**In-line sputter coater for 150 mm wafers**

**Who and why**
- Process laboratories and small device lines need to metallise wafers in stacks of up to three metals.
- Wafers travel face up past the sputter sources. The process chamber must stay evacuated during normal loading.

**Performance**
- 20 wafers an hour or more (SEMI M1, 150 mm, 0.675 mm thick); batch size is open.
- Heating to 250 °C and plasma etching in the same pumpdown.
- Film thickness within ±5% over a batch.
- Base pressure below 5 × 10⁻⁷ mbar; argon pressure adjustable up to 0.02 mbar.
- The operator can look into every working station from the front.

**Room and handling**
- Closed: at most 2.25 m long, 1.05 m deep, 1.9 m high.
- At most 1400 kg, without the customer's separate units.
- Wafers loaded no higher than 1.35 m.
- The chamber opens for cleaning without a crane.
- High voltage is off whenever a guard is open.

**Must connect to**
- 208 V three-phase, 60 A; compressed air at 6 bar; argon and nitrogen.
- Cooling water: 12 l/min at up to 4 bar, 20 °C.
- The customer's roughing pump: 46 m³/h, KF25.
- The customer's RF generator: 13.56 MHz, 1 kW, 50 ohm.
- A 2U supply monitor, 482.6 mm wide, on EIA-310 holes.

**Business**
- 30 machines a year.
- A middle-priced machine in its class: cost matters, but less than film quality and uptime.
- Processes and suppliers are open.

---

## How many wafers travel together

Twenty wafers an hour leaves 3 minutes each, too little for exchange, heating, etching and three metals. Four on one pallet give 12 minutes a load. Four 150.8 mm pockets at 153 mm pitch fit a plate 311 mm square.

The pallet visits five stations: lock, three targets, and one for heat and etch.

| Choice | Alternative | Why it loses |
|---|---|---|
| Stations in a straight line | Five pallets on a turntable | Their outer corners sweep 1095 mm, over the 1.05 m depth before any wall |
| Lock above the end station | Lock chamber at the end | Needs a slit valve in the line and a second transport to carry pallets through it |
| Small lock | Venting the whole chamber | 1720 × 560 × 162 mm is 156 l of wetted chamber; the dome holds under 36 l |
| Chain for the carrier | Screw of 5 mm lead | At 125 mm/s it turns at 1500 rpm in the vacuum, against a sprocket's 59 |
| Welded chamber | Milled from solid | 1760 × 600 × 187 mm of steel starts at 1.56 t |

## A lock without a slit valve

An elevator presses a seal plate up under the top plate, so the dome above becomes the lock. Two shelves ride on the plate. The lower takes the finished pallet off the carrier and the upper leaves the new one. That needs five heights: 0, −88, −102, −120 and −134 mm. At each transfer the shelf's top moves between 8 mm above the fork's top and 6 mm below it.

With the lock vented, air presses on the area inside the seal: 0.1327 m² × 101 kPa = 13.4 kN. Squeezing the seal takes an estimated 7.3 kN more. At 6 bar of air, 20.7 kN needs a 210 mm bore, and air holds intermediate heights badly. Oil at 60 bar in an 80 mm bore gives 5027 mm² × 6 N/mm² = 30.2 kN, 1.46 times the need. The piston meets its cap at the sealed height, so surplus push stays in the cylinder. Oil beside a clean process is the price; the pack stands in a drip tray.

The pallet's corners span 432 mm, so the dome's flange is bored to 474 mm. The dome is 3 mm thick.

## The top plate: stiff shut, liftable open

Three cathode openings leave two lands 109 mm wide between them in a 20 mm plate. Each carries 0.101 × 251 = 25.4 N/mm over 560 mm and would sag 2.3 mm. A 25 × 45 mm rib bolted on each land cuts that to 0.64 mm, even counted as a loose stack. Doubling the plate's thickness would add about 120 kg.

Plate, cathodes and hood weigh an estimated 280 kg, 429 mm from the hinge: 1180 N·m. Two 32 mm oil cylinders on a 240 mm lever give 2 × 4825 N × 0.24 m = 2320 N·m; at 45° the lever is still 213 mm. People clean under the raised plate, so oil alone must not hold it: it needs a locking steel stay, sized for the plate's whole moment plus the pull of both cylinders, in case they are driven down against it. Its place, its seats and its lock have to be worked out. Two bars under the plate stiffen it between the cylinders. The hinge bushes are slotted, so the shut plate lies on its seal alone. The lamps' 208 V cable is 8 mm thick and moves with the plate, so its loop bends to 60 mm, 7.5 times that; 52 mm, as in the loops beside it, would be 8 mm too tight.

## Sputtering evenly onto a moving pallet

Each target is 120 × 380 mm, 48 mm above the wafers. The pockets span 304 mm, so the target overhangs them by 38 mm at each end. An aperture 74 mm wide at its waist and 150 mm at its ends trims the thicker middle. The estimate is ±3%, at 0.72 of the open rate.

At 10 kW, 10 l/min warms by 14 K. It runs through 22 × 3 mm channels at 2.5 m/s. A shutter 25 mm below the targets catches metal while a target is cleaned. A closed front rim would hide the target and leave only about 3 mm of view, under the pan, so the rim has a slot 60 mm wide and 14 mm high.

The carrier rolls on dry ball bearings. A 20-tooth sprocket moves it 127 mm a turn, so 125 mm/s needs 59 rpm through a magnetic-fluid feedthrough.

## Heat and etch share the last station

Six 500 W lamps hang above. From below, a cooled RF platform in an earthed casing passes between the fork's arms with 4 mm each side and lifts the pallet 18 mm. Holes and edge slots in the pallet leave 1.25 mm beside each pin; at 250 °C the pallet grows 0.8 mm there.

## The pump stack sets the height

A 1500 l/s cryopump hangs below an 80 mm gate valve and a throttle. Its foot is 192 mm above the floor with the chamber's underside at 983 mm, which puts the loading shelf at 1226 mm. The shut throttle leaves a 1 mm gap, an estimated 42 l/s of argon. Full flow of 100 sccm (1.69 mbar·l/s) then gives 0.04 mbar.

## Making thirty a year

Few pieces could repay their own moulds or dies; the dome needs only a spinning mandrel.

| Pieces | Material | Process, and what it asks |
|---|---|---|
| Frame | Mild steel S235 | Sawn tube and angle, welded; uprights have 6 mm walls for M6 threads |
| Chamber | Stainless 304 | Floor and long walls milled, end walls sawn; TIG welded; 2 mm of rim stock, faced and grooved after welding |
| Top plate; ribs | Stainless 304 | Rough milled, then faced and drilled once its bars are welded on; sawn and drilled |
| Dome; flange | Stainless 304 | Spun; turned, then welded |
| Seal plate, shelves, fork | Stainless 304 | Laser cut; grooves milled, pin holes reamed |
| Elevator rod, posts | Stainless 304 | Turned; square spigot and spanner flats milled |
| Bellows | Stainless 316L | Edge welded |
| Pallets | Aluminium 6061-T6 | Laser cut, pockets milled |
| Cathode body; backing plate | Stainless 304; OFHC copper | Milled |
| Targets supplied | Aluminium 1050 | Laser cut, indium bonded |
| Cathode insulator; etch insulator | PTFE; alumina | Milled; fired and ground |
| Hood, panels, boxes | Aluminium 5052 | Laser cut and bent; inside radius one thickness |

Bought: cryopump, cylinders, oil pack, feedthroughs, chains, bearings, magnets, lamps, gauges, seals and electrical gear. The gate valve is made here around a bought cylinder.

## Order of assembly

1. Weld and paint the frame; fit water, transformer and oil pack.
2. Weld, machine and leak test the chamber; crane it on.
3. Hang gate valve and cryopump.
4. Fit chain drives, both lifts, track, carrier and shutter.
5. Fit the distribution box, wired on the bench.
6. Lower the complete top plate; add hood, then lid.
7. Fit rack units and doors; connect, pump down and cycle.

## Check against the brief

| Target | Verdict |
|---|---|
| 20 wafers/h | To be tested; six loads an hour would give 24 |
| Three metals, chamber kept evacuated | Met by calculation: three cathodes, and 30.2 kN against 20.7 kN on the lock's seal; its leak rate is to be tested |
| 250 °C | To be tested. The 1.6 kg of pallet and wafers needs about 320 kJ, 107 s at 3 kW if all were absorbed; bright aluminium absorbs far less, so the absorbed share and the heating time have to be worked out against the 12 minutes of a load |
| Plasma etch | To be tested |
| ±5% film | To be tested; ±3% estimated |
| 5 × 10⁻⁷ mbar | To be tested; designed for 4 × 10⁻⁷ |
| Argon to 0.02 mbar | To be tested; 0.04 estimated |
| View of stations | Met: five windows, 30 mm clear, of which the upper 12 mm looks over the aperture shield at the targets. During target cleaning the slot in the shutter's rim begins 5 mm below the top of the window's clear opening: a level look has those 5 mm and sees the glow, and a look up at 17° has about 13 mm and sees the target's front end. How much metal escapes through the slot has to be tested |
| Closed size | Met: 2.00 × 0.92 × 1.69 m against 2.25 × 1.05 × 1.9 m, which leaves the missing covers 0.25 m of length and 0.13 m of depth |
| 1400 kg | To be weighed; rated 1100 kg without the cryopump's helium compressor, though a sum of the pieces comes nearer 1230. The brief doesn't list that compressor among the customer's units: the buyer has to be asked who supplies it, as its mass, current and cooling water are not counted here |
| Loading height 1.35 m | Met: 1.23 m |
| Opens without a crane | Lifting met by calculation: 2320 N·m shut and 2050 N·m at 45°, against 1180 N·m; missed for cleaning under the plate until its stay is designed |
| High voltage off | To be tested for the hood, whose switch drops the supply's contactor; missed at the doors if a switch fails: each door has only one proximity switch, outside the hood's safety circuit, and one fault can leave the voltage on, so two-channel guard switches in that circuit must replace them; missed at the sides and the rear, whose covers are still to be designed |
| 60 A supply | To be tested: 16 kW / (√3 × 208 V) = 44 A at unity power factor, which the thyristor regulator will not reach. Below 0.74 the machine draws over 60 A, so the factor at full load has to be worked out; if it is lower, the lamps must be barred while a cathode runs |
| Water, air, gases, roughing pump, RF | Connections provided; flows and RF match to be tested |
| 2U monitor | Met: right-hand rack bay, its holes 465 mm apart on the 44.45 mm unit |
| Middle price, uptime | Not costed: the pieces have to be priced. Uptime isn't shown; the hours lost to target changes and cleaning have to be worked out |

Weak spots, accepted where no change is named:

- The aperture costs 28% of the deposition rate.
- 6061-T6 softens at process heat; the pallet carries only wafers.
- Each target's backing plate is held by ten screws from above, and the hood stays locked while the top plate is up. So a target change means draining the water and lifting a whole cathode out of the shut plate: about 25 kg (14 steel body, 6 copper, the rest yoke, magnets and target). That is too heavy for arm's length: the cathode needs lifting eyes and a hoist arm that reaches in under the raised hood, where the room has to be worked out.
- The lifted top plate bows by an estimated 5 mm at most between its cylinders.
- The frame has studs for side covers and none for a rear one; the covers and any switches on them are still to be designed. All three must be on before the machine is used, each with a switch in the hood's safety circuit.

To the buyer: the model below does not show the plate's stay, the cathode hoist, the doors' guard switches and the switched covers yet. We will not release the machine without them.

design.py (build123d, millimetres) builds the pieces and their assembly, and ends with product, the parts list, where each made piece names the folder of its shop programs. Its other words: bodies: what moves as one, the first standing still; joins: how the copies of a body hold; joints: a tree, each at 0 in the pose drawn; stops: copies that meet at the end of a range; loops: pins that close a linkage; couples: gears, screws, belts and cables; followers: pushed along until they touch; springs: their two ends; cables: drawn only; order: each copy with the way it comes from, and how far; show: about six seconds of the product at work; comes_out: pulls right out; yearly: how many are made in a year; spec: the ratings, loads, sizes and flows of such a product; drives: what moves each axis; tools: tool points with their payload; harnesses: wires and cables with their ends, holds and runs, cut to length. Part 1 of 11:

FILE: design.py
"""In-line sputter-down coater: load lock with a two-shelf elevator, three magnetrons, etch and heat station."""
from contextlib import contextmanager
from functools import cache, partial
from itertools import groupby, pairwise
from math import ceil, cos, dist, hypot, pi, radians, sin, sqrt, tan

from build123d import *


def grid(us, vs):
    return [(u, v) for u in us for v in vs]


# ---------------------------------------------------------------- frame
FRAME_X, FRAME_Y, FRAME_TOP = 975, 420, 908  # half length, half depth, height
PLINTH_X, PLINTH_Y, PLINTH_Z, DECK = 955, 400, 50, 130
SKIRT_PITCH, SKIRT_HOLE_Z = 264, 90
TUBE, TUBE_WALL, TUBE_R, RAIL_W = 40, 3, 3, 55
TAPPED_WALL = 6  # of uprights and floor bearers, for M6
ANGLE, ANGLE_T = 40, 5
SILL_TOP, RAIL_UNDER = DECK + ANGLE, FRAME_TOP - TUBE
POST_LENGTH, POST_MID = RAIL_UNDER - SILL_TOP, (RAIL_UNDER + SILL_TOP) / 2
FOOT_X, FOOT_Y, FOOT_PAD_T = 900, PLINTH_Y - TUBE / 2, 15
GUSSET = 340
BEARER_X, BEARER_HOLES = (-650, -340, 130, 440), (80, 280)
END_UPRIGHT_Y = 107
TROUGH_X = 835
CHANNEL_H, CHANNEL_W, CHANNEL_T = 75, 40, 5
FRONT_CHANNEL_Y, REAR_CHANNEL_Y, REAR_CHANNEL_X = -283, 160, -330
COVER_STUD_Z, UPRIGHT_PITCH = 812, 150
EARTH_BAR_W, EARTH_BAR_T, UPRIGHT_SCREWS = 14, 10, grid([0], (-UPRIGHT_PITCH / 2, UPRIGHT_PITCH / 2))
EARTH_TERMINALS = dict(zip(("service panel", "transformer", "spare", "distribution box", "hood", "top plate", "chamber"), range(-48, 49, 16)))
SWITCH_THREAD, SWITCH_NOSE, SWITCH_TAIL, SWITCH_GAP, SWITCH_TAB_T = (8, 1), 30, 20, 1, 5
SENSOR_BOX_PITCH, SENSOR_BOX_X, SENSOR_BOX_Z, SENSOR_PORTS = 120, 290, 200, grid((-8, 8), (-36, -12, 12, 36))
SWITCH_REACH, HINGE_SWITCH = SWITCH_NOSE + SWITCH_GAP, (-28, -32, 0)
CLIP_BAR, CLIP_BAR_X, CLIP_Z, CLIP_HOLE, CLIP_REACH = 1100, 170, 1090, 5, 8  # one holds the lines that cross the hinge line
HINGE_WAYS = {"lid": -330, "console": -190, "earth": 550, "lamps": 610, "plate": 650, "rf": 670}  # where each line crosses the hinge line
SADDLE_X, SADDLE_BORE, SADDLE_SCREWS = -489, 20.5, grid((-30, 30), [0])
TRAY_X, TRAY_Y, TRAY_TOP, TRAY_T = (-780, 340), (-280, -115), 165, 1.5  # open side down: the looms lie on it, the 120 V cable in it
TRAY_NOTCHES, TRAY_NOTCH_Y, TRAY_FOOT_X = ((-425, -180), (180, TRAY_X[1])), -208, -680  # clear of door cheeks and gusset
CONTROL_WAYS = {"mains": -760, "lock valve": -722, "left": -690, "console": -650, "rear": -595, "front": -530, "right": -465}  # where each loom leaves its door
SUPPLY_WAYS, DOOR_TIE_Z, TRAY_TIE_Y = {"regulator": 78, "primary": 112, "feed": 155}, 295, -255
TRAY_LANES = {  # y, and the ties along it
    "right": (-188, (-380, -250, -120, 10, 134, 260)), "front": (-161, [-440]), "rear": (-134, (-510, -400)), "primary": (-150, (30, -85, -200)), "feed": (-134, [260]),
    "controls": (-134, (-740, -600, -455, -270, -140, -20, 140, 305)),
}
TIE_SLOT, TIE_BRIDGE, TIE_HOLE = (4, 7), 12, 6.5  # slots and holes for a tie 4.8 wide
BEARER_TIES, CROSS_TIES, BOX_TIES, PACK_TIE = (-130, -35), (-170, -40, 90, 220), ((-21, 42), (-131, 71)), (10, -84, 253.5)
LADDER_W, LADDER_T, LADDER_HOLE, LADDER_PITCH, LADDER_LANE = 50, 4, 8, 20, 14  # perforated flats that the looms are tied to
LADDER, TIE_RAIL_Y, CATHODE_LADDER_Z, CABLE_POST = 758, {"front": -262, "rear": 280}, 760, (BEARER_X[3] + TUBE / 2, -70)
DRIP_TRAY, DRIP_TRAY_T = (350, 236, 20), 1.5  # under the oil pack
FAN_D, FAN_T, FAN_FLANGE_T, FAN_SCREWS, FAN_DUCT_T = 146, 38, 5, grid((-81, 81), [0]), 3

# ---------------------------------------------------------------- rack bays (EIA-310)
BAY_PITCH, RACK_W, RACK_U, RACK_TOP, RACK_HOLE_X, RACK_RAIL_W = 608, 482.6, 44.45, 870, 232.5, 18
BAYS = (-BAY_PITCH, 0, BAY_PITCH)
PIER_X = BAY_PITCH / 2
LADDER_SPOTS = {  # the upright ones
    "front": (BEARER_X[1] + TUBE, -240), "rear": (BEARER_X[1] + TUBE, 250), "pump": (BEARER_X[2] - TUBE - LADDER_T, 236),
    "transformer": (BEARER_X[1] + TUBE, -30), "left": (-745, 230), "right": (PIER_X + RAIL_W / 2, -165),
}
UPRIGHT_X = RACK_HOLE_X + RACK_RAIL_W / 2 + TUBE / 2
RACK_HOLES = [RACK_TOP - u * RACK_U - drop for u in range(16) for drop in (6.35, RACK_U / 2, 38.1)][:-1]
PANEL_T = 3
PANEL_Y = -FRAME_Y - PANEL_T
PIER_W, PIER_Z, PIER_SCREWS, PIER_FIN = 112, (122, 906), (150, 894), (4, 25)
STRIP_Z, HALF_PANEL_Z, KICK_Z = (826, 870), (693, 825), (168, 211.5)
HALF_PANEL_W, HALF_PANEL_X, JOINER_X = 240, 121, 7
DOOR_HINGE_Y, DOOR_HINGE_Z, DOOR_Z, DOOR_SWING = -FRAME_Y - 1.25, 214, 216.5, 90
CHEEK_X, CHEEK_T, CHEEK_DEPTH, CHEEK_SCREWS, DOOR_PIN_D = 198, 12, 160, (245, 655), 12
DOOR_SPRING_D, DOOR_SPRING_WIRE, DOOR_SPRING_COILS, DOOR_SPRING_FREE = 17, 2.2, 102, 252  # 73 to 172 N; two balance the supply door, one the control door
DOOR_SPRING_X, SPRING_POST, SPRING_POST_D, SPRING_LUG_Z, SPRING_LUG_T = 214, (15, 125), 6, 473, 5  # from the door's hinge
MODULE_Z, MODULE_U, MODULE_SCREWS = 455, 60, grid((-110, 110), (-130, 130))  # behind the doors
CHASSIS_Y, CHASSIS_H, CHASSIS_FLANGE, CHASSIS_SCREWS = 8, 360, 28, grid((-172, 172), [18])
DIN_W, DIN_H, LONG_RAIL, SHORT_RAIL = 35, 7.5, 360, 110  # EN 60715 TH35
CONTROL_RAILS_V, DUCT_V, DUCT, DUCT_SCREWS, CONTACTOR_AT, BOX_RAIL_U = (102, -38), 20, (340, 25, 40), grid((-140, 140), [0]), (-128, 20), (-62, 50)
DIN_SIZES = {  # along the rail, across it, off the plate
    "Control breaker": (18, 85, 70), "Control supply": (60, 125, 120), "Sequencer": (180, 100, 80), "Safety relay": (22.5, 100, 115),
    "Scan drive": (45, 100, 110), "Valve relay": (15.5, 78, 75), "Terminal strip": (300, 50, 55), "Main contactor": (55, 114, 135), "Small contactor": (45, 58, 65),
    "Limit relay": (22.5, 100, 100), "Pump breaker": (45, 90, 75), "Neutral block": (20, 60, 70),
}
DIN_WAYS = {  # terminals side by side; further tiers lie nearer the rail
    "Control breaker": 1, "Control supply": 5, "Sequencer": 36, "Safety relay": 4, "Scan drive": 6, "Valve relay": 2, "Terminal strip": 50,
    "Main contactor": 3, "Small contactor": 3, "Limit relay": 4, "Pump breaker": 3, "Neutral block": 2,
}
TIER_PITCH, DUCT_SLOT, DUCT_PITCH = 10, 8, 15
HANDLE_PITCH = 76
READOUT_BEZEL, READOUT_CUTOUT = 96, 92  # IEC 61554, quarter DIN
MONITOR_Z = 696
BOX_X, BOX_Y, BOX_Z, BOX_W, BOX_H, BOX_DEPTH = 631, -395, 478, 415, 147, 120  # power distribution box

# ---------------------------------------------------------------- chamber
CHAMBER_X, CHAMBER_V, LINE_Y = 880, 300, -84  # half length, half width, centre line
WALL, FLOOR_T, TOP_T = 20, 25, 20
CHAMBER_Z = FRAME_TOP + CHANNEL_H
FLOOR_Z, SEAL_Z = CHAMBER_Z + FLOOR_T, 1170
TOP_Z = SEAL_Z + TOP_T
WALL_H = SEAL_Z - CHAMBER_Z
INNER_X, INNER_V = CHAMBER_X - WALL, CHAMBER_V - WALL
FRONT_Y, REAR_Y = LINE_Y - CHAMBER_V, LINE_Y + CHAMBER_V
LOCK_X, TARGET_2_X, TARGET_PITCH, ETCH_X = -595, 117, 251, 669
TARGET_X = [TARGET_2_X + k * TARGET_PITCH for k in (-1, 0, 1)]
STATIONS = [LOCK_X, *TARGET_X, ETCH_X]
VIEWPORT_Z, VIEWPORT_D, VIEWPORT_RING, VIEWPORT_RING_T, GLASS_D, GLASS_T = 1118, 32, 48, 9, 42, 6
SIGHT_D, CUSHION_T, GLASS_GAP = 30, 0.5, 0.3  # the glass lies between its seal and a cushion, clear of the steel
CORD, GROOVE_W, GROOVE_DEPTH = 3, 3.8, 2.3  # small seals, 23% squeeze
BIG_CORD, BIG_GROOVE_W, BIG_GROOVE_DEPTH = 5.3, 6.6, 4.1
HUG = BIG_GROOVE_W - BIG_CORD + 0.2  # the main seal is stretched on its groove's inner wall
DOVETAIL_W, DOVETAIL_ANGLE, DOVETAIL_ENTRY = 9.2, 60, 10  # floor, flanks and the cutter's way in, for the seals that open in each cycle
MAIN_SEAL = (2 * CHAMBER_X - WALL, 2 * CHAMBER_V - WALL, 16)
RIM_STOCK = 2  # left on the rim for facing
SEAM = 2  # bevel for the stitch welds down each end wall
HOLD_DOWN_FRONT, HOLD_DOWN_REAR, HOLD_DOWN_V = (-700, 0, 700), (-200, 200, 700), 24
STANDPIPE_X, STANDPIPE_D, STANDPIPE_WALL, STANDPIPE_GROOVE_D, STUB_LENGTH = -822, 40, 10, 30, 78
STUB_SOCKET_D, STUB_SOCKET = 28.1, 4  # locates each stub for welding
PORTS = {"lock": (STANDPIPE_X, 0), "rough": (-410, 130), "ion": (-410, -90), "process": (800, 150), "pirani": (480, -130)}  # all but the lock's
GAS_PORT, VENT_PORT, LOCK_GAUGE_PORT = (-835, 147), (STANDPIPE_X, -105), (STANDPIPE_X, -60)
VENT_WAY_D, VENT_WAY_Z = 8, 16  # joins vent valve and gauge to the standpipe
GAS_PIPE_D, GAS_PIPE_BEND, GAS_PIPE_V, GAS_PIPE_END, GAS_JET_D = 10, 20, 205, 440, 1.5
EYE_BOLT_HOLES = grid((-296, 535), (-255, 255))  # M10, for slinging the top plate
LINER_T, FLAKE_TRAY, FLAKE_POSTS = 1.5, (730, 360, 12), [(-310, -150), (310, -150), (0, 150)]
APERTURE, APERTURE_Z, APERTURE_SCREWS, DIVIDER = (150, 350, 10), 1119, grid((-TARGET_PITCH, TARGET_PITCH), [12]), (200, 40)
APERTURE_HALF = 1.5 * TARGET_PITCH  # the shield ends 20 short of the pallet on the etch platform
APERTURE_WAIST, APERTURE_FLARE = 74, (120, 145)  # the waist trims the middle of the load to the rate at its edges
KF = {25: (40, 26.2, 28, 24)}  # rim, recess, tube, bore
KF_SLOPE, RING_WEB, KF_SCREW_X = tan(radians(15)), 3.9, 30

# ---------------------------------------------------------------- top plate, lock lid and their lifts
HINGE_Y, HINGE_Z, HINGE_PIN, HINGE_POST_W, HINGE_POST_T = 345, 1235, 16, 30, 40
HINGE_BUSH_D, HINGE_FLOAT = 28, 2.5
PLATE_BAR, PLATE_BAR_V = (1680, 30, 20), 243  # two bars under the plate carry its span between the lift cylinders
TOP_SWING, LID_SWING, HOOD_SWING, PROP_SWING = 45, 60, 45, 82  # the hood is lifted to its stop, and let down to 33 on the raised prop
RIB_X = [TARGET_2_X + k * TARGET_PITCH for k in (-1.5, -0.5, 0.5, 1.5)]
RIB_T, RIB_H, RIB_V, RIB_SCREWS = 25, 45, 261, (-200, -70, 70, 200)
HINGE_ARMS = ((RIB_X[0], -1), (RIB_X[3], 1))  # x, outward side
HINGE_GAP, HOOD_LUG_T, HOOD_LUG_DROP, HOOD_STOP_R, HOOD_STOP_ANGLE = 0.5, 8, 44, 34, 200
HINGE_GRIP, HINGE_PIN_D, HINGE_PIN_HEAD, HINGE_PIN_NOSE = HINGE_POST_W + RIB_T + HOOD_LUG_T + 4 * HINGE_GAP, HINGE_PIN + 0.04, (22, 4), 5
CIRCLIP_GROOVE, CIRCLIP_SLOT, CIRCLIP_T = 15.2, 1.1, 1  # DIN 471 16 x 1
DOWEL_SEAT = {d: round(d - 0.02, 2) for d in (8, 12, HINGE_PIN)}  # reamed under size, so that an m6 dowel is always tight
PROP_Y, PROP_Z, PROP_W, PROP_LENGTH, PROP_REST_Y = -318, 1218, 30, 351, -30
PROP_T, PROP_LOCK_R, PROP_LOCK_THREAD, PROP_LOCK_PIN, PROP_LOCK_STROKE = 12, 19, 8, 5, 6  # an index plunger locks the prop raised and stowed
LIFT_X, LIFT_Y, LIFT_LOW_Z, LIFT_TOP_Z = 897, 105, 461, 1180
LIFT_LUG_X, LIFT_LUG_T, LIFT_LUG_SCREWS, LIFT_LUG_RIB = 852, 10, (-17, 17), 8
PLATE_BOSS, PLATE_BOSS_AT = (28, 15), (-836, 233)
SHOULDER_D, SHOULDER_SHORT, SHOULDER_LONG, SHOULDER_SEAT = 12, 13, 32, 13
SHORT_SEAT, IDLER_SHOULDER = 12, 20  # a reamed seat keeps the bending off a shoulder bolt's neck
LIFT_LEG = LIFT_X - SHOULDER_SHORT / 2 - CHAMBER_X
LOCK_OPENING, LOCK_SEAL, SEAL_PLATE = (364, 330, 35), (384, 350, 45), (404, 370, 55)
LOCK_SEAL_ENTRY = (LOCK_SEAL[0] / 2, 0)
LID_R, LID_WALL, LID_TOP, LID_CROWN, LID_KNUCKLE = 251, 3, 174, 500, 30
LID_FLANGE_D, LID_FLANGE_BORE, LID_FLANGE_T, LID_CHAMFER, LID_SEAL_D = 508, 474, 15, 1.5, 490
LID_HANDLE_D, LID_HANDLE_REACH, LID_HANDLE_R = 6, 28, 12
LID_SWITCH, LID_SWITCH_W, LID_SWITCH_SCREWS = (252, 100, 44), 20, grid([0], (64, 76))  # at the rim, between dome and hood, 329 from the hinge: it lets go with the front 4 up
LID_SWITCH_TAIL = 16  # the bracket's foot reaches past the plate's edge, and the lead is tied to it
ARM_W, ARM_T, ARM_Y, ARM_Z = 100, 3, (168, 404), (1193, 1285)
ARM_LUG_SCREWS, ARM_CHEEK_SCREWS = ((181, 1250), (181, 1215)), ((380, 1265), (322, 1208))
CRANK_Y, CRANK_Z, LID_RAM_Z, CLEVIS = 415, 1261, 975, (13, 40)
PIVOT_CHEEK_T = ARM_W / 2 - ARM_T - HINGE_POST_W / 2 - HINGE_GAP
PIVOT_CHEEK_X = ARM_W / 2 - ARM_T - PIVOT_CHEEK_T / 2

# ---------------------------------------------------------------- elevator and etch platform
ELEVATOR_STOPS = (0, -102, -88, -120, -134)  # sealed, under the old pallet, lifting it, offering the new one, leaving it
ELEVATOR_OVERRUN = 4  # past the lowest stop
ELEVATOR_STROKE, ETCH_STROKE = ELEVATOR_OVERRUN - ELEVATOR_STOPS[-1], 40
SEAL_PLATE_T, SHELF_T, SHELF_V, SHELF_LIFTS, SHELF_POST_U, SHELF_SCREWS = 20, 6, 135, (18, 26), -167, (-70, 0, 70)
STEM_D, SPIGOT, SPIGOT_R, SPIGOT_DEPTH, SHELF_U = 40, 30, 6, 4, (-176.5, 140)  # a square spigot keeps the head true; the shelves pass the opening by 5.5
ELEVATOR_BORE, AIR_BORE, ROD_NUT_T = 80, 63, 8
LIFT_PINS, PIN_SHANK, PIN_HEAD, PIN_HOLE = grid([0], (-125, 125)), 4, 5.5, 8  # centre the pallet at each lift, and leave it room to grow by 300 K
CAGE, CAGE_T, CAGE_POSTS, CAGE_POST_D = 140, 20, grid((-55, 55), (-55, 55)), 20
ELEVATOR_BASE_Z, ETCH_BASE_Z = 421, 628
RAM_SCREWS = grid((-28, 28), (-28, 28))
BELLOWS_FLANGE_T, BELLOWS_PCD, BELLOWS_SEAL_D, FOOT_SCREWS = 12, 96, 60, grid((-19, 19), (-19, 19))
BELLOWS_TOP = CHAMBER_Z - BELLOWS_FLANGE_T
ELEVATOR_BELLOWS, ETCH_BELLOWS = (64, 44, 60), (72, 48, 75)  # outside, inside, fitted length
ELEVATOR_FOOT_T, ETCH_FOOT_T = 16, 16
POST_THREAD, STEM_THREAD, RELIEF_W = (12, 1.75, 14), (35, 1.5, 12), 3  # diameter, pitch, length with the relief
POST_FLATS, POST_FLATS_AT = 17, (30, 46)
CROSSHEAD, FLAG_V, FLAG_H, SWITCH_BAR_SCREWS = CAGE + 8, (-9, 9), 6, grid([61], (-10, 10))  # two screw heads trip the stop switches
ETCH_TUBES, STEM_BORE, SLEEVE_END, RF_CLAMP_Z, TUBE_END, ELBOW_Z, ELBOW_LEG = grid((-7, 7), [0]), 25, -47, -52, -82, -86, 16  # from the top of the stem's foot
STEM_BOX, STEM_BOX_H, STEM_BOX_WALL, STEM_BOX_ROOF, STEM_BOX_FLOOR, STEM_PORT_D = 80, 106, 8, 10, 14, 28
RF_CLAMP_W, RF_CLAMP_V, RF_CLAMP_T, RF_SCREW_V, RF_SLIT = 12, (-15, 16), 10, -9, 2
ETCH_Z, ETCH_BASE_T, ETCH_INSULATOR_T, ETCH_BODY_T, ETCH_FACE_T = 1026, 10, 14, 20, 6
ETCH_PLATFORM, ETCH_BASE_D, ETCH_PCD, ETCH_SEAL_D, ETCH_SCREW_SINK = (296, 272), 156, 96, 60, 10
ETCH_INSULATOR_D, ETCH_CASING_T, ETCH_CASING_H, ETCH_WELL_D = 120, 2, 25, 16.5
STEM_PILOT, STEM_SEAT_D, STEM_GROOVE_D, STEM_GROOVE = 7, 35.1, 32, (2, 2 + RELIEF_W)

# ---------------------------------------------------------------- pallet transport and shutter
PALLET, PALLET_T, PALLET_Z = 311, 6, 1098
WAFER_D, WAFER_T, WAFER_POCKET, POCKET_DEPTH, WAFER_SPOTS = 150, 0.675, 150.8, 0.5, grid((-76.5, 76.5), (-76.5, 76.5))  # SEMI M1
CARRIER_X, FORK_T, FORK_U, FORK_V, FORK_PINS = TARGET_2_X, 6, (-165, 160, 180), (145, 206), grid([0], (-151, 151))
WHEEL_U, WHEEL_Z, WHEEL_D, AXLE_BAR_V, AXLE_BAR_SCREWS = 135, 1083, 22, 198, (-100, 100)
TRACK_V, TRACK_W, TRACK_H, TRACK_SCREW_V = 207, 25, 40, 225.5
TRACK_MID, TRACK_HALF = (LOCK_X + ETCH_X) / 2, (ETCH_X - LOCK_X) / 2 + WHEEL_U
TRACK_POSTS = (-680, 0, 680)
TRACK_Z, TRACK_PLAY, TRACK_DEPTH = WHEEL_Z - TRACK_H / 2, 0.2, 11.5
DOG_SCREWS, DOG_T, DOG_BRIDGE = [(-12, 180), (12, 180)], 14, 7
DRIVE_PIN_D, DRIVE_PIN_LENGTH = 3, 16  # passes between two of the chain's rollers, and through both jaws of a clevis
CLEVIS_W, CLEVIS_BACK, CLEVIS_THROAT, CLEVIS_TOP, CLEVIS_SLOT = 12, 9, 5, 13, 6.2  # from the chain's middle
CHAIN_PITCH, CHAIN_ROLLER, CHAIN_WIDTH, SPROCKET_HUB, BIG_TEETH, SMALL_TEETH, SHAFT_D = 6.35, 3.3, 8, 11, 20, 12, 12  # ISO 606 04C
CHAIN_V, CHAIN_PLATE, SHAFT_FLAT = 250, 6, 0.5
TENSIONER_U, TENSIONER_H, TENSIONER_T, TENSIONER_BOLTS, TENSIONER_TRAVEL = (-110, 15), 30, 12, (-85, -45), (-2, 12)  # takes up 24 of chain
SCAN_X, SCAN_Z, DRIVE_BLOCK, DRIVE_BLOCK_T, DRIVE_PLATE_T = -820, 1068, 90, 26, 6
DRIVE_PLATE_SCREWS = [(-36, 36), (36, 36), (36, -36)]
SCAN_PITCHES, MOTOR_PITCHES, DROP_PITCHES, SENSOR_PITCHES, POINTER_PITCHES, SHUTTER_PITCHES = 258, 100, 21, 14, 264, 190
DROP_ANGLE, SENSOR_ANGLE = 257, 98
CROSS_X, CROSS_Z = SCAN_X + DROP_PITCHES * CHAIN_PITCH * cos(radians(DROP_ANGLE)), SCAN_Z + DROP_PITCHES * CHAIN_PITCH * sin(radians(DROP_ANGLE))
SENSOR_X, SENSOR_Z = CROSS_X + SENSOR_PITCHES * CHAIN_PITCH * cos(radians(SENSOR_ANGLE)), CROSS_Z + SENSOR_PITCHES * CHAIN_PITCH * sin(radians(SENSOR_ANGLE))
MOTOR_X, SCAN_IDLER_X, POINTER_IDLER_X = SCAN_X + MOTOR_PITCHES * CHAIN_PITCH, SCAN_X + SCAN_PITCHES * CHAIN_PITCH, CROSS_X + POINTER_PITCHES * CHAIN_PITCH
MOTOR_CHAIN_Y, SENSOR_CHAIN_Y, DROP_CHAIN_Y = 278, 290, 308
POINTER_CHAIN_Y = FRONT_CHANNEL_Y - CHANNEL_T - (INNER_V - CHAIN_V)
MOTOR_SCREWS, MOTOR_FACE, BEARING_BOLTS = grid((-25, 25), (-44, 44)), 56, (-24, 24)
GUARD_U, GUARD_V, GUARD_H, GUARD_T, GUARD_SCREWS = (-80, 22), (19, 36), 24, 1.5, grid((-22, 4), [29])  # over the motor's sprocket
FEED_FLANGE, FEED_FLANGE_T, FEED_PCD, FEED_NOSE, FEED_SEAL_D = 62, 8, 51, 30, 37
KNOB_X, KNOB_Z, KNOB_T = 813, 1120, 24
SHUTTER_IDLER_X = KNOB_X - SHUTTER_PITCHES * CHAIN_PITCH
SHUTTER_X, SHUTTER_W, SHUTTER_Z, SHUTTER_T, SHUTTER_PLAY = -305, 160, 1145, 3, 1.5  # a target is sputtered clean onto it
SHUTTER_DROP, SHUTTER_PAN_V, RUNNER_LENGTH, RUNNER_V = 21, 230, 360, 256  # the pan lies 25 under the targets, in sight of the viewports
SHUTTER_SLOT = (60, 5)  # width and corners of the slot in its front rim, through which the target is watched
SHUTTER_TRAVEL, SHUTTER_RAIL_T, SHUTTER_GROOVE = TARGET_X[2] - SHUTTER_X, 15, (SHUTTER_T + 0.8, 7)
SHUTTER_MID, SHUTTER_RAIL_SCREWS, SHUTTER_SCREW_Z = SHUTTER_X + SHUTTER_TRAVEL / 2, (-480, 0, 480), 1158
GUIDE_Y, GUIDE_Z, GUIDE_W, GUIDE_T, GUIDE_FOOT_X = -345, 920, 25, 10, 950
SLIDE_PLAY, SLIDE_LIP, GUIDE_REST = 0.3, 5, (30, 12)

# ---------------------------------------------------------------- sloping position panel
SLOPE_Y, SLOPE_Z, SLOPE_ANGLE, SLOPE_W = -387, 994, 42, 115
POINTER_SLOT, LIMIT_SLOT, SLOT_W = (-600, 872, 42), (-767, 849, 73), 5  # from x, to x, down the slope
STATION_MARKS = [*[(x, 60, 24, 10) for x in TARGET_X], (ETCH_X, 150, 7, 21), (LOCK_X, 125, 93, 107), (ETCH_X, 125, 93, 107)]  # middle, half length; its bar and its ends, down the slope
SCAN_MARK, SCAN_MARK_DOWN, MARK_W, MARK_DEPTH = 86, (30, 38), 0.5, 0.3  # the ends of a scan, each side of a target
SLOPE_BRACKET_X = (-865, -PIER_X, PIER_X, 865)

# ---------------------------------------------------------------- cathodes and heater
TARGET, TARGET_R, TARGET_T, BACKING_T = (120, 380), 10, 6, 13
CATHODE_NOSE, CATHODE_DROP, DARK_SPACE = (136, 396, 14), 19, 3
CATHODE_OPENING = (CATHODE_NOSE[0] + 2 * DARK_SPACE, CATHODE_NOSE[1] + 2 * DARK_SPACE, CATHODE_NOSE[2] + DARK_SPACE)
CATHODE_FLANGE, CATHODE_FLANGE_T, INSULATOR_T = (190, 436, 25), 15, 8
ANODE, ANODE_T, ANODE_GAP, ANODE_SCREW_SINK = (170, 442, 20), 20, 2.5, 9.5
WATER_POCKET, YOKE_T, MAGNET_H, OUTER_MAGNET, CENTRE_MAGNET = (88, 368, 8), 8, 17, (76, 356, 8), (14, 300)
WATERWAY_U, WATERWAY_V, WATERWAY_H, MAGNET_PLAY, YOKE_PLAY = (9, 31), (-171, -155, 168), 3, 0.3, 0.5  # 10 l/min run at 2.5 m/s over the backing plate
CATHODE_SEAL, BACKING_SEAL, WATER_SEAL = (154, 414, 23), (127, 387, 12), (96, 376, 12)
CATHODE_BOLTS, BACKING_BOLTS = grid((-87, 87), (-130, 130)), grid((-55.5, 55.5), (-170, -85, 0, 85, 170))
SHIELD_SCREWS, YOKE_SCREWS, WATER_TUBES, TERMINAL_V = grid([0], (-211, 211)), [(-19, -100), (19, 100)], [(-19, 160), (19, 160)], 90
BUSH_COLLAR, BUSH_SLEEVE, BUSH_BORE = (16, 7), (8.9, 20), 6.2  # 10 of creepage from the screw's head
COVER_W, COVER_V, COVER_H, COVER_T = 210, (-234, 274), 102, 1.5
COVER_SCREWS, LATCH_SCREWS, COVER_LID_H, LID_SCREW_DROP = grid((-94, 94), (-223, 255)), (66, 78), 13, 8
HEATER_PORTS, HEATER_SCREWS, LAMP_U = [(u, -205) for u in (-75, 0, 75)], grid((-100, 100), [0]), [k * 50 - 125 for k in range(6)]
HEATER_BOX, HEATER_BOX_V, HEATER_BOSS_H, HEATER_GLAND_Z, CUT_OUT_AT = (240, 150, 42), -165, 15, 17, (ETCH_X + 40, 40)
THERMOCOUPLE_AT, THERMOCOUPLE_REACH = (ETCH_X - 50, 40), 62  # between two lamps, to 6 over the lifted pallet
HEATER_EARTH = (45, 25)
GLAND_D, LARGE_GLAND_D, CABLE_GLAND_D, MAINS_D, AIR_HOSE_D = 16, 32, 20, 22.5, 4
WATER_TUBE_D, WATER_TUBE_BORE, WATER_ELBOW_LEG, WATER_ELBOW_SEAT = 10, 8, 31.5, 14  # from the elbow's corner to its nuts' ends, and to the tubes' ends
HOSE_GLAND_U, HOSE_GLAND_Z, POWER_GLAND_Z = WATER_TUBES[1][0], 68, 31  # hoses and cable leave the box in line with their elbows and lug
WATER_WAYS = (TARGET_X[0] - HOSE_GLAND_U, TARGET_X[-1] + HOSE_GLAND_U)

# ---------------------------------------------------------------- pump stack, ISO-F200 (ISO 1609)
PUMP_X, SPOOL_Z, THROTTLE_Z, GATE_ANGLE = 0, 790, 895, -60
ISO_OD, ISO_T, ISO_RECESS, ISO_RECESS_DEPTH, ISO_TUBE, ISO_BORE, ISO_PCD, ISO_BOLTS = 285, 16, 213, 4.5, 220, 210, 260, 12
THROTTLE_FACE = ISO_TUBE / 2 + 16
THROTTLE_GAP = 1  # round the shut vane: it sets the highest process pressure
GATE_FLANGE_T, GATE_WALL, GATE_ROOM, GATE_ROOM_V, GATE_RIM_R, GATE_LAND = 14, 6, (264, 40), (-125, 393), 15, 5
GATE_FLOOR, GATE_SEAT_D, GATE_SEAT_H, GATE_SEAL_D, GATE_DISC_T = GATE_FLANGE_T + GATE_WALL, 236, 1, 222, 24
GATE_T, GATE_SEAT_Z = 2 * GATE_FLOOR + GATE_ROOM[1], GATE_FLOOR + GATE_SEAT_H
GATE_STROKE, RAMP_ANGLE, RAMP_RUN, RAMP_T, RAMP_PLAY = 245, 10, 14, 12, 0.2  # the disc lifts 2.4 before it slides
RAMP_H, RAMP_SPARE = GATE_ROOM[1] - 0.5, 3.5  # the spare run takes up the play and the welded body's scatter
GATE_PIN_D, GATE_PIN_DEPTH, GATE_PINS, GATE_PIN_Z = 12, 20, (-70, 70), GATE_SEAT_Z + GATE_DISC_T / 2
RAMP_U, GATE_YOKE, GATE_YOKE_V = (GATE_SEAT_D + RAMP_T + 1) / 2, (20, 35), 132
GATE_SPRING_D, GATE_SPRING_WIRE, GATE_SPRING_COILS, GATE_SPRING_FREE, GATE_SPRING_SEAT, GATE_SPRINGS = 12, 1.2, 12, 46, 4, (-60, 60)
BONNET, BONNET_FLANGE_T, BONNET_T, BONNET_SEAL, BONNET_BOLTS = (300, 78), 12, 20, (274, 50, 7), grid((-130, -70, 70, 130), (-32, 32))
GATE_ROD_D, GATE_RAM_LENGTH, GATE_RAM_FOOT, GATE_RAM_SCREWS = 20, 316, 8, grid((-46, 46), (-24, 24))
GATE_RAM_PORTS = (18, GATE_RAM_LENGTH - 12)
ROD_SEAL_D, BONNET_VENT = GATE_ROD_D + GROOVE_DEPTH, (4, 0.6)
CRYO_VESSEL, CRYO_PORT, VALVE_LEG, HOSE_TAIL = 270, (76, 0, 315), 50, 36
HEADER, HEADER_Z, HEADER_SIDE_Z, HEADER_SCREWS, NIPPLE = 45, (-40, 100), 75, grid([0], (-32, 40)), 25
FLOW_CONTROLLER_AT, FLOW_CONTROLLER_SCREWS = (0, 120), [(-34.5, -9), (34.5, 9)]  # MFC foot

# ---------------------------------------------------------------- hood with the console, matching network
HOOD_X, HOOD_Y, HOOD_TOP, HOOD_T, HOOD_BACK_Z = (-325, 855), (-366, 412), 1478, 2, 1225
HOOD_MID, HOOD_W, HOOD_H = sum(HOOD_X) / 2, HOOD_X[1] - HOOD_X[0], HOOD_TOP - TOP_Z
CONSOLE_Y, CONSOLE_Z, CONSOLE_H, CONSOLE_W, WING_W, WING_X, HOOD_FRAME_T = -358, 1191, 281, 874, 149, 512.5, 4
CONSOLE_SCREWS = grid((-429, 429), (9, 41, 241)) + grid((-171, 171), (9, 274))
WING_SCREWS = [(0, 9), (0, 274), (67, 43), (67, 243)]
CONSOLE_RAIL_Y = -100
LOOM_BEAMS = {"rear": (245, 1365, -50), "middle": (110, 1424, 0), "console": (-255, 1365, 0)}  # y, z and tilt of the underside; the rear one points at the hinge
STIFFENER, STIFFENER_Z = 20, (HOOD_BACK_Z, HOOD_TOP - 2 * HOOD_T)
HOOD_BEAM, HOOD_LUG_H, HOOD_EARTH, ROOF_STIFFENER_U = 30, 50, (0, 38), 205
HOOD_LOCK, HOOD_LOCK_AT, HOOD_LOCK_PITCH = (30, 90, 26), (835, -116), 104  # on the top plate, under the right stiffener
HOOD_LOCK_SCREWS, KEY_AT, KEY_SCREWS, KEY_T, KEY_TONGUE = grid([0], (-HOOD_LOCK_PITCH / 2, HOOD_LOCK_PITCH / 2)), (6, -28), grid([0], (-15, 15)), 2, (3, 14, 26)
BLANK_AT, BLANK_SCREWS = (-107, 189), grid((-37, 37), (-37, 37))
SPARE_AT, SPARE_SCREWS = (363, 112), [(-47, 35), (47, 35), (0, -12)]
MATCH_X, MATCH_W, MATCH_DEPTH, MATCH_H, MATCH_T = 311, 398, 424, 210, 3
MATCH_END_SCREWS, MATCH_SIDE_SCREWS = grid((-177, 177), (16, MATCH_H - 16)), grid((-164, 0, 164), (16, MATCH_H - 16))
MATCH_FEET, MATCH_OUTLET, MATCH_INLET, MATCH_EARTH = grid((-175, 175), (-185, 185)), (0, 165), (0, -178), (-112, 170)
CAPACITOR_X, CAPACITOR_AXIS, CAPACITOR_ENDS, CAPACITOR_END_T = (-112, 108), 70, (-72, 130), 8
CAPACITOR_SCREWS, STATOR_RODS, STATOR_PLATES, ROTOR_R = list(zip((-30, 30), CAPACITOR_ENDS)), grid((-48, 48), [24]), range(-61, 120, 6), 50  # 60 gaps of 2 give 1000 pF
TUNING_SHAFT, BELT_D, BELT_Y, BELT_SPAN, PULLEY_D, TUNING_MOTOR_SCREWS = 6, 4, -106, 55, (48, 16), grid([0], (-11, 11))
PULLEY_W, PULLEY_LIP, PULLEY_HUB, PULLEY_ENDS, PULLEY_SOCKET, PULLEY_SCREWS = 8, 1, (22, 14), (-13, 26), 12, (-8, 21)
COIL_D, COIL_TUBE, COIL_WALL, COIL_PITCH, COIL_TURNS, COIL_LUG, COIL_POST_H = 70, 6, 1, 14, 8.25, (64, 16, 3), 40  # 2.2 uH
COIL_POSTS = grid([-40], (-4 * COIL_PITCH, 4 * COIL_PITCH))
PARTITION_Y, PARTITION_T, PARTITION_SCREWS, PARTITION_GLANDS = -124, 2, grid((-135, 135), [-14]), [(-165, 150)]
PARTITION_TIES = {"detector": (-95, 150), "load": (-95, 105), "tune": (95, 105)}
BOARD, BOARD_T, BOARD_Z, BOARD_LIFT, BOARD_SCREWS = (130, 90), 1.6, 85, 10, grid((-60, 60), (-40, 40))
BOARD_PLUGS = {"load": (-58, 0), "tune": (58, 0), "detector": (-30, 38), "supply": (32, 38), "load panel": (-28, -39), "tune panel": (28, -39)}

# ---------------------------------------------------------------- what each panel carries, from the middle of its lower edge
CONSOLE_DEVICES = {
    "Panel meter": [(-367, 229), (104, 229), (-2, 154), (104, 154), (233, 154)],
    "Lit button": [(0, 248), *grid((-38, 0, 38), [211]), *grid((-107, 0, 107, 145), [104]), (195, 204), (277, 204), (326, 248)],
    "Toggle switch": [*grid((-283, -252, -221, -190), [230]), (-256, 192), (-218, 192), (62, 104), (271, 98), (271, 63), (0, 63), *grid((195, 236, 277), [230])],
    "Large knob": [(-147, 108), *grid((-147, -110, -73, 61, 102, 139, 194, 231), [64])],
    "Small knob": [(-369, 177), (-238, 117), (200, 99), (320, 213)],
    "Process timer": [(381, 220)],
    "Pull handle": [(-299, 32), (299, 32)],
}
COUNTER_DEVICES = {"Target counter": grid([2], (94, 163, 232))}
STRIP_DEVICES = {"Red button": grid((-163, -123), [24]), "Red lamp": grid((125, 162), [24]), "Toggle switch": grid((97, 192), [24]), "Stop button": [(0, 23)]}
GAS_DEVICES = {"Large knob": [(-42, 85)], "Key switch": [(-80, 36)], "Rocker": grid((-40, 1, 27, 53, 79), [38]), "Square button": [(106, 120)]}
GAUGE_DEVICES = {"Gauge readout": [(-48, 73), (52, 73)]}
CONTROL_DOOR_DEVICES = {"Pull handle": [(0, 440)]}
SUPPLY_DOOR_DEVICES = {"Pull handle": [(0, 618)], "Lit button": grid((-194, -160, -126), [619]), "Small knob": [(-87, 553), (87, 553)]}
DOOR_BLANK_AT, DOOR_BLANK_SCREWS = (-160, 555), grid((-30, 30), (-30, 30))
MATCH_DEVICES = {"Toggle switch": grid(CAPACITOR_X, [MATCH_H - 10]), "Position meter": grid(CAPACITOR_X, [166]), "Square button": grid([x + k for x in CAPACITOR_X for k in (-15, 15)], [128])}
MATCH_METER_HOLES = [(u, v + k) for u, v in MATCH_DEVICES["Position meter"] for k in (-14, 14)]
SOCKET_U, SOCKET_V, FUSE_U, FUSE_V = (-92, -58, -26, 4, 35), (119, 70, 24), (100, 124, 148, 172), (123, 92, 61, 30)
PLUGGED = [*grid([SOCKET_U[3]], SOCKET_V), (SOCKET_U[4], SOCKET_V[0])]
SPARE_FUSE = FUSE_U[1], FUSE_V[1]
BOX_DEVICES = {
    "Main breaker": [(-158, 67)],
    "Round socket": [at for at in grid(SOCKET_U, SOCKET_V) if at not in PLUGGED],
    "Blanking plug": [*PLUGGED, SPARE_FUSE],
    "Fuse holder": [at for at in grid(FUSE_U, FUSE_V) if at != SPARE_FUSE],
}
SLOPE_DEVICES = {"Height lamp": [*grid([-860], [28 + 15 * k for k in range(5)]), (864, 31), (864, 50)], "Station lamp": grid((-579, -205, 44, 235, 298, 493, 674), [53])}
SERVICE_Z, SERVICE_H, INLET_D = 330, 110, 40
SERVICE_U = dict(zip(("water out", "water in", "air", "helium in", "helium out", "foreline", "mains", "nitrogen", "argon"), range(-224, 225, 56)))
COUPLINGS = {"Mains inlet": ["mains"], "Inlet valve": ["water in"], "Bulkhead": ("water out", "helium in", "helium out"), "Tube bulkhead": ("air", "nitrogen", "argon")}
SERVICE_DEVICES = {kind: [(SERVICE_U[name], SERVICE_H / 2) for name in names] for kind, names in COUPLINGS.items()}
FORELINE_AT, REMOTE_SOCKETS = (SERVICE_U["foreline"], SERVICE_H / 2), grid((-28, 196), [18])  # cold head; roughing pump and RF generator

# ---------------------------------------------------------------- water and oil at the left end
RISER_X, RISER_Y, RISER_Z, RISER_D, FLOW_SWITCH_Z, RISER_CLIP_Z = -902, 355, (270, 640), 28, (383, 590), (330, 520)
RISER_FOOT, RISER_BEND, RISER_WALL, WATER_WAY_Y = 150, 56, 2, 345
MANIFOLD_Z, MANIFOLD_FOOT, MANIFOLD_PORTS = 694, 5, (14, 31, 48, 65)
REGULATOR_AT, JUNCTION_AT = (-820, 300), (-820, -340)

YELLOW, OLIVE, PALE, CREAM = "#d8b04c paint", "#77775a paint", "#bcc1a4 paint", "#cfc6a9 paint"
STEEL, SHEET_STEEL, STAINLESS, ALLOY, SHEET_ALLOY = "mild steel S235", "steel DC01", "stainless steel 304", "aluminium 6061-T6", "aluminium 5052-H32"

# ---------------------------------------------------------------- features that many pieces share
X, Y, Z = Vector(1, 0, 0), Vector(0, 1, 0), Vector(0, 0, 1)
CUT = Mode.SUBTRACT
FOOTED = (Align.CENTER, Align.CENTER, Align.MIN)
SIDES, HANDS = (-1, 1), ("left", "right")


def facing(at, way, across=None):
    """A place at a point, with its z along way and its x along across."""
    return Location(Plane(at, x_dir=across or (Y if abs(way.X) > 0.99 else X), z_dir=way))


def both(size):
    return (-size, size)


def circle(d, count, start=0):
    return [(d / 2 * cos(a), d / 2 * sin(a)) for a in (radians(start + 360 * k / count) for k in range(count))]


def level(spots, z=0):
    return [(x, y, z) for x, y in spots]


def block(xs, ys, zs, mode=Mode.ADD):
    with Locations((sum(xs) / 2, sum(ys) / 2, sum(zs) / 2)):
        Box(abs(xs[1] - xs[0]), abs(ys[1] - ys[0]), abs(zs[1] - zs[0]), mode=mode)


def boss(d, length, spots=((0, 0, 0),), way=Z, mode=Mode.ADD):
    with Locations(*[facing(at, way) for at in spots]):
        Cylinder(d / 2, length, align=FOOTED, mode=mode)


def drill(d, depth, spots=((0, 0, 0),), way=Z):
    boss(d, depth, spots, way, CUT)


def pad(width, height, zs, r=0, spots=((0, 0),), mode=Mode.ADD):
    with BuildSketch(Plane.XY.offset(zs[0])) as outline:
        with Locations(*spots):
            RectangleRounded(width, height, r) if r else Rectangle(width, height)
    extrude(outline.sketch, amount=zs[1] - zs[0], mode=mode)


def pocket(width, height, zs, r=0, spots=((0, 0),)):
    pad(width, height, zs, r, spots, CUT)


def band(path, width, zs, at=(0, 0), mode=Mode.ADD):
    """A closed strip along a rounded rectangle (length, width, corner radius): a seal or its groove."""
    a, b, r = path
    with BuildSketch(Plane.XY.offset(zs[0])) as strip:
        with Locations(at):
            RectangleRounded(a + width, b + width, r + width / 2)
            RectangleRounded(a - width, b - width, r - width / 2, mode=CUT)
    extrude(strip.sketch, amount=zs[1] - zs[0], mode=mode)


def hexagon(flats, zs, mode=Mode.ADD):
    with BuildSketch(Plane.XY.offset(zs[0])) as outline:
        RegularPolygon(flats / 2, 6, major_radius=False)
    extrude(outline.sketch, amount=zs[1] - zs[0], mode=mode)


def outline(plane, corners):
    """A polygon on a plane; a third number rounds that corner."""
    with BuildSketch(plane) as shape:
        with BuildLine():
            Polyline(*[c[:2] for c in corners], close=True)
        make_face()
        for u, v, r in (c for c in corners if len(c) > 2):
            fillet(shape.vertices().sort_by_distance((u, v, 0))[0], r)
    return shape.sketch


def prism(plane, corners, span, mode=Mode.ADD):
    extrude(outline(plane.offset(span[0]), corners), amount=span[1] - span[0], dir=plane.z_dir, mode=mode)


def turned(corners, mode=Mode.ADD):
    """A half section (r, z) revolved about z."""
    revolve(outline(Plane.XZ, corners), axis=Axis.Z, mode=mode)


def ring(outer, inner, zs, mode=Mode.ADD):
    turned([(inner / 2, zs[0]), (outer / 2, zs[0]), (outer / 2, zs[1]), (inner / 2, zs[1])], mode)


def relief_d(thread):
    return round(thread[0] - 1.6 * thread[1], 1)


def threaded_end(thread, z):
    """The half section of a stud on a shoulder at z, with its relief and chamfer."""
    r, root, top = thread[0] / 2, relief_d(thread) / 2, z + thread[2]
    return [(root, z), (root, z + RELIEF_W), (r, z + RELIEF_W), (r, top - 1.2), (r - 1.2, top), (0, top)]


def folded(plane, line, thick, span):
    """Bent sheet: the metal lies to the left of the line, and each inside radius is one thickness."""
    points = [Vector(*p) for p in line]
    ways = [(b - a).normalized() for a, b in zip(points, points[1:])]
    near, far = [], []
    for p, before, after in zip(points, ways[:1] + ways, ways + ways[-1:]):
        q = p + Z.cross(before + after) * (thick / (1 + before.dot(after)))
        turn = before.cross(after).Z
        radii = ((), ()) if abs(turn) < 1e-9 else ((2 * thick,), (thick,))[::1 if turn > 0 else -1]
        near.append((p.X, p.Y, *radii[0]))
        far.append((q.X, q.Y, *radii[1]))
    prism(plane, near + far[::-1], span)


def piped(points, d, bend, wall=0):
    """Rod or tube bent through the points."""
    with BuildLine(mode=Mode.PRIVATE) as path:
        FilletPolyline(*points, radius=bend)
    with BuildSketch(Plane(points[0], z_dir=Vector(points[1]) - Vector(points[0]))) as section:
        Circle(d / 2)
        if wall:
            Circle(d / 2 - wall, mode=CUT)
    sweep(section.sketch, path=path.wire())


def kf_flange(size, length):
    """An ISO 2861 (KF) flange with its face on z = 0 and its tube along +z."""
    rim, recess, tube, bore = KF[size]
    with BuildPart(mode=Mode.PRIVATE) as flange:
        turned([(bore / 2, 2.5), (recess / 2, 2.5), (recess / 2, 0), (rim / 2, 0), (rim / 2, 3), (tube / 2, 3 + KF_SLOPE * (rim - tube) / 2), (tube / 2, length), (bore / 2, length)])
    return flange.part


def pitch_radius(teeth):
    return CHAIN_PITCH / 2 / sin(pi / teeth)


def chain_loop(pitches, teeth):
    """04C roller chain round two equal sprockets that stand so many pitches apart along x."""
    r, span = pitch_radius(teeth), pitches * CHAIN_PITCH
    wrap = [(r * sin(2 * pi * k / teeth), r * cos(2 * pi * k / teeth)) for k in range(teeth // 2)]
    half = [(k * CHAIN_PITCH, r) for k in range(pitches) if min(k, pitches - k) < 12] + [(span + u, v) for u, v in wrap]
    pins = half + [(span - u, -v) for u, v in half]
    with BuildPart() as chain:
        with BuildSketch(Plane.XY.offset(-3.2), Plane.XY.offset(1.6)):
            with Locations((span / 2, 0)):
                SlotCenterToCenter(span, 2 * r + CHAIN_PLATE)
                SlotCenterToCenter(span, 2 * r - CHAIN_PLATE, mode=CUT)
        extrude(amount=1.6)
        boss(CHAIN_ROLLER, CHAIN_WIDTH, level(pins, -CHAIN_WIDTH / 2))
    return chain.part


def sprocket(teeth, bore, hub, length):
    """04C sprocket, teeth about z = 0, hub along +z."""
    r = pitch_radius(teeth)
    with BuildSketch(Plane.XY.offset(-1.4)) as rim:
        Circle(r + 1.4)
        with PolarLocations(r + 0.3, teeth, 90):
            Circle(CHAIN_ROLLER / 2 + 0.32, mode=CUT)
    extrude(rim.sketch, amount=2.8)
    boss(hub, length)
    drill(bore, length + 2, [(0, 0, -2)])


def box_tube(length, ys, zs, wall=TUBE_WALL):
    prism(Plane.YZ, [(ys[i], zs[k], TUBE_R) for i, k in ((0, 0), (1, 0), (1, 1), (0, 1))], both(length / 2))
    block(both(length / 2), (ys[0] + wall, ys[1] - wall), (zs[0] + wall, zs[1] - wall), CUT)


def mitres(length):
    for s in SIDES:
        prism(Plane.XY, [(s * length / 2, 0), (s * length / 2, 60), (s * (length / 2 - 60), 60)], (-1, 50), CUT)


def channel(xs, height, width, thick):
    """Web on y = 0, flanges toward +y."""
    block(xs, (0, width), (0, height))
    block(xs, (thick, width), (thick, height - thick), CUT)


def tray(xs, ys, height, thick):
    """Sheet on z = 0 with four flanges folded up and relieved corners."""
    folded(Plane.YZ, [(ys[0], height), (ys[0], 0), (ys[1], 0), (ys[1], height)], thick, (xs[0] + 2 * thick, xs[1] - 2 * thick))
    folded(Plane.XZ, [(xs[0], height), (xs[0], 0), (xs[1], 0), (xs[1], height)], thick, (2 * thick - ys[1], -2 * thick - ys[0]))


def groove(d, z, way):
    """For a small round seal in a face at z that looks up (1) or down (-1)."""
    ring(d + GROOVE_W, d - GROOVE_W, (z, z - way * GROOVE_DEPTH), CUT)


def dovetail(r, way):
    """The section, at r, of a groove that keeps a large seal in a face at z = 0 that looks up (1) or down (-1)."""
    floor, mouth = DOVETAIL_W / 2, DOVETAIL_W / 2 - BIG_GROOVE_DEPTH / tan(radians(DOVETAIL_ANGLE))
    return [(r - mouth, 0), (r - floor, -way * BIG_GROOVE_DEPTH), (r + floor, -way * BIG_GROOVE_DEPTH), (r + mouth, 0)]


def round_seal(d, cord):
    with BuildPart() as seal:
        Torus(d / 2, cord / 2)
    return seal.part


def loop_seal(path, cord, hug=0):
    a, b, r = path[0] - hug, path[1] - hug, path[2] - hug / 2
    with BuildPart() as seal:
        with BuildSketch(mode=Mode.PRIVATE) as course:
            RectangleRounded(a, b, r)
        wire = course.wire()
        with BuildSketch(Plane(wire @ 0, z_dir=wire % 0)):
            Circle(cord / 2)
        sweep(path=wire)
    return seal.part


def shifted(spots, by):
    return [(u + by[0], v + by[1]) for u, v in spots]


def panel(width, height, devices={}, screws=(), screw_hole=4.5):
    """A flat panel with its face on z = 0 and its lower edge on y = 0, pierced for what it carries."""
    with BuildSketch() as blank:
        Rectangle(width, height, align=(Align.CENTER, Align.MIN))
        for name, spots in devices.items():
            for size, offsets in CUTOUTS[name]:
                with Locations(*[at for by in offsets for at in shifted(spots, by)]):
                    Rectangle(*size, mode=CUT) if isinstance(size, tuple) else Circle(size / 2, mode=CUT)
        if screws:
            with Locations(*screws):
                Circle(screw_hole / 2, mode=CUT)
    extrude(blank.sketch, amount=-PANEL_T)


def tie_slots(spots, zs, along=Y):
    """A slot each side of a loom that runs along x or y."""
    a, b = (TIE_BRIDGE + TIE_SLOT[0]) / 2 * along.Y, (TIE_BRIDGE + TIE_SLOT[0]) / 2 * along.X
    pocket(*TIE_SLOT[::1 if along.Y else -1], zs, spots=shifted(spots, (a, b)) + shifted(spots, (-a, -b)))


def tie_bores(depth, spots, way, across):
    """A hole each side of a loom."""
    drill(TIE_HOLE, depth, [Vector(at) + across * k for at in spots for k in both((TIE_BRIDGE + TIE_HOLE) / 2)], way)


def tie_holes(length, zs):
    """A row along x, with a bridge at the middle."""
    half = int(length / 2 / LADDER_PITCH - 0.5)
    pocket(LADDER_HOLE, LADDER_HOLE, zs, spots=grid([(k + 0.5) * LADDER_PITCH for k in range(-half, half)], [0]))


SOCKET_SIZES = {"M8": (8, 6), "M12": (12, 10), "M17": (17, 12), "D-sub 9": ((25, 10), 4), "D-sub 15": ((33, 10), 4), "D-sub 25": ((47, 10), 4),
                "lead": (6, 3), "fitting": (13, 8), "small gland": (11, 5), "cord gland": (14, 8), "gland": (20, 16), "large gland": (32, 20)}  # across, proud
SEQUENCER_PORTS = {"console dials": 25, "console switches": 25, "console lamps": 25, "station box": 15, "position lamps": 15, "gas panel": 15, "power strip": 15}
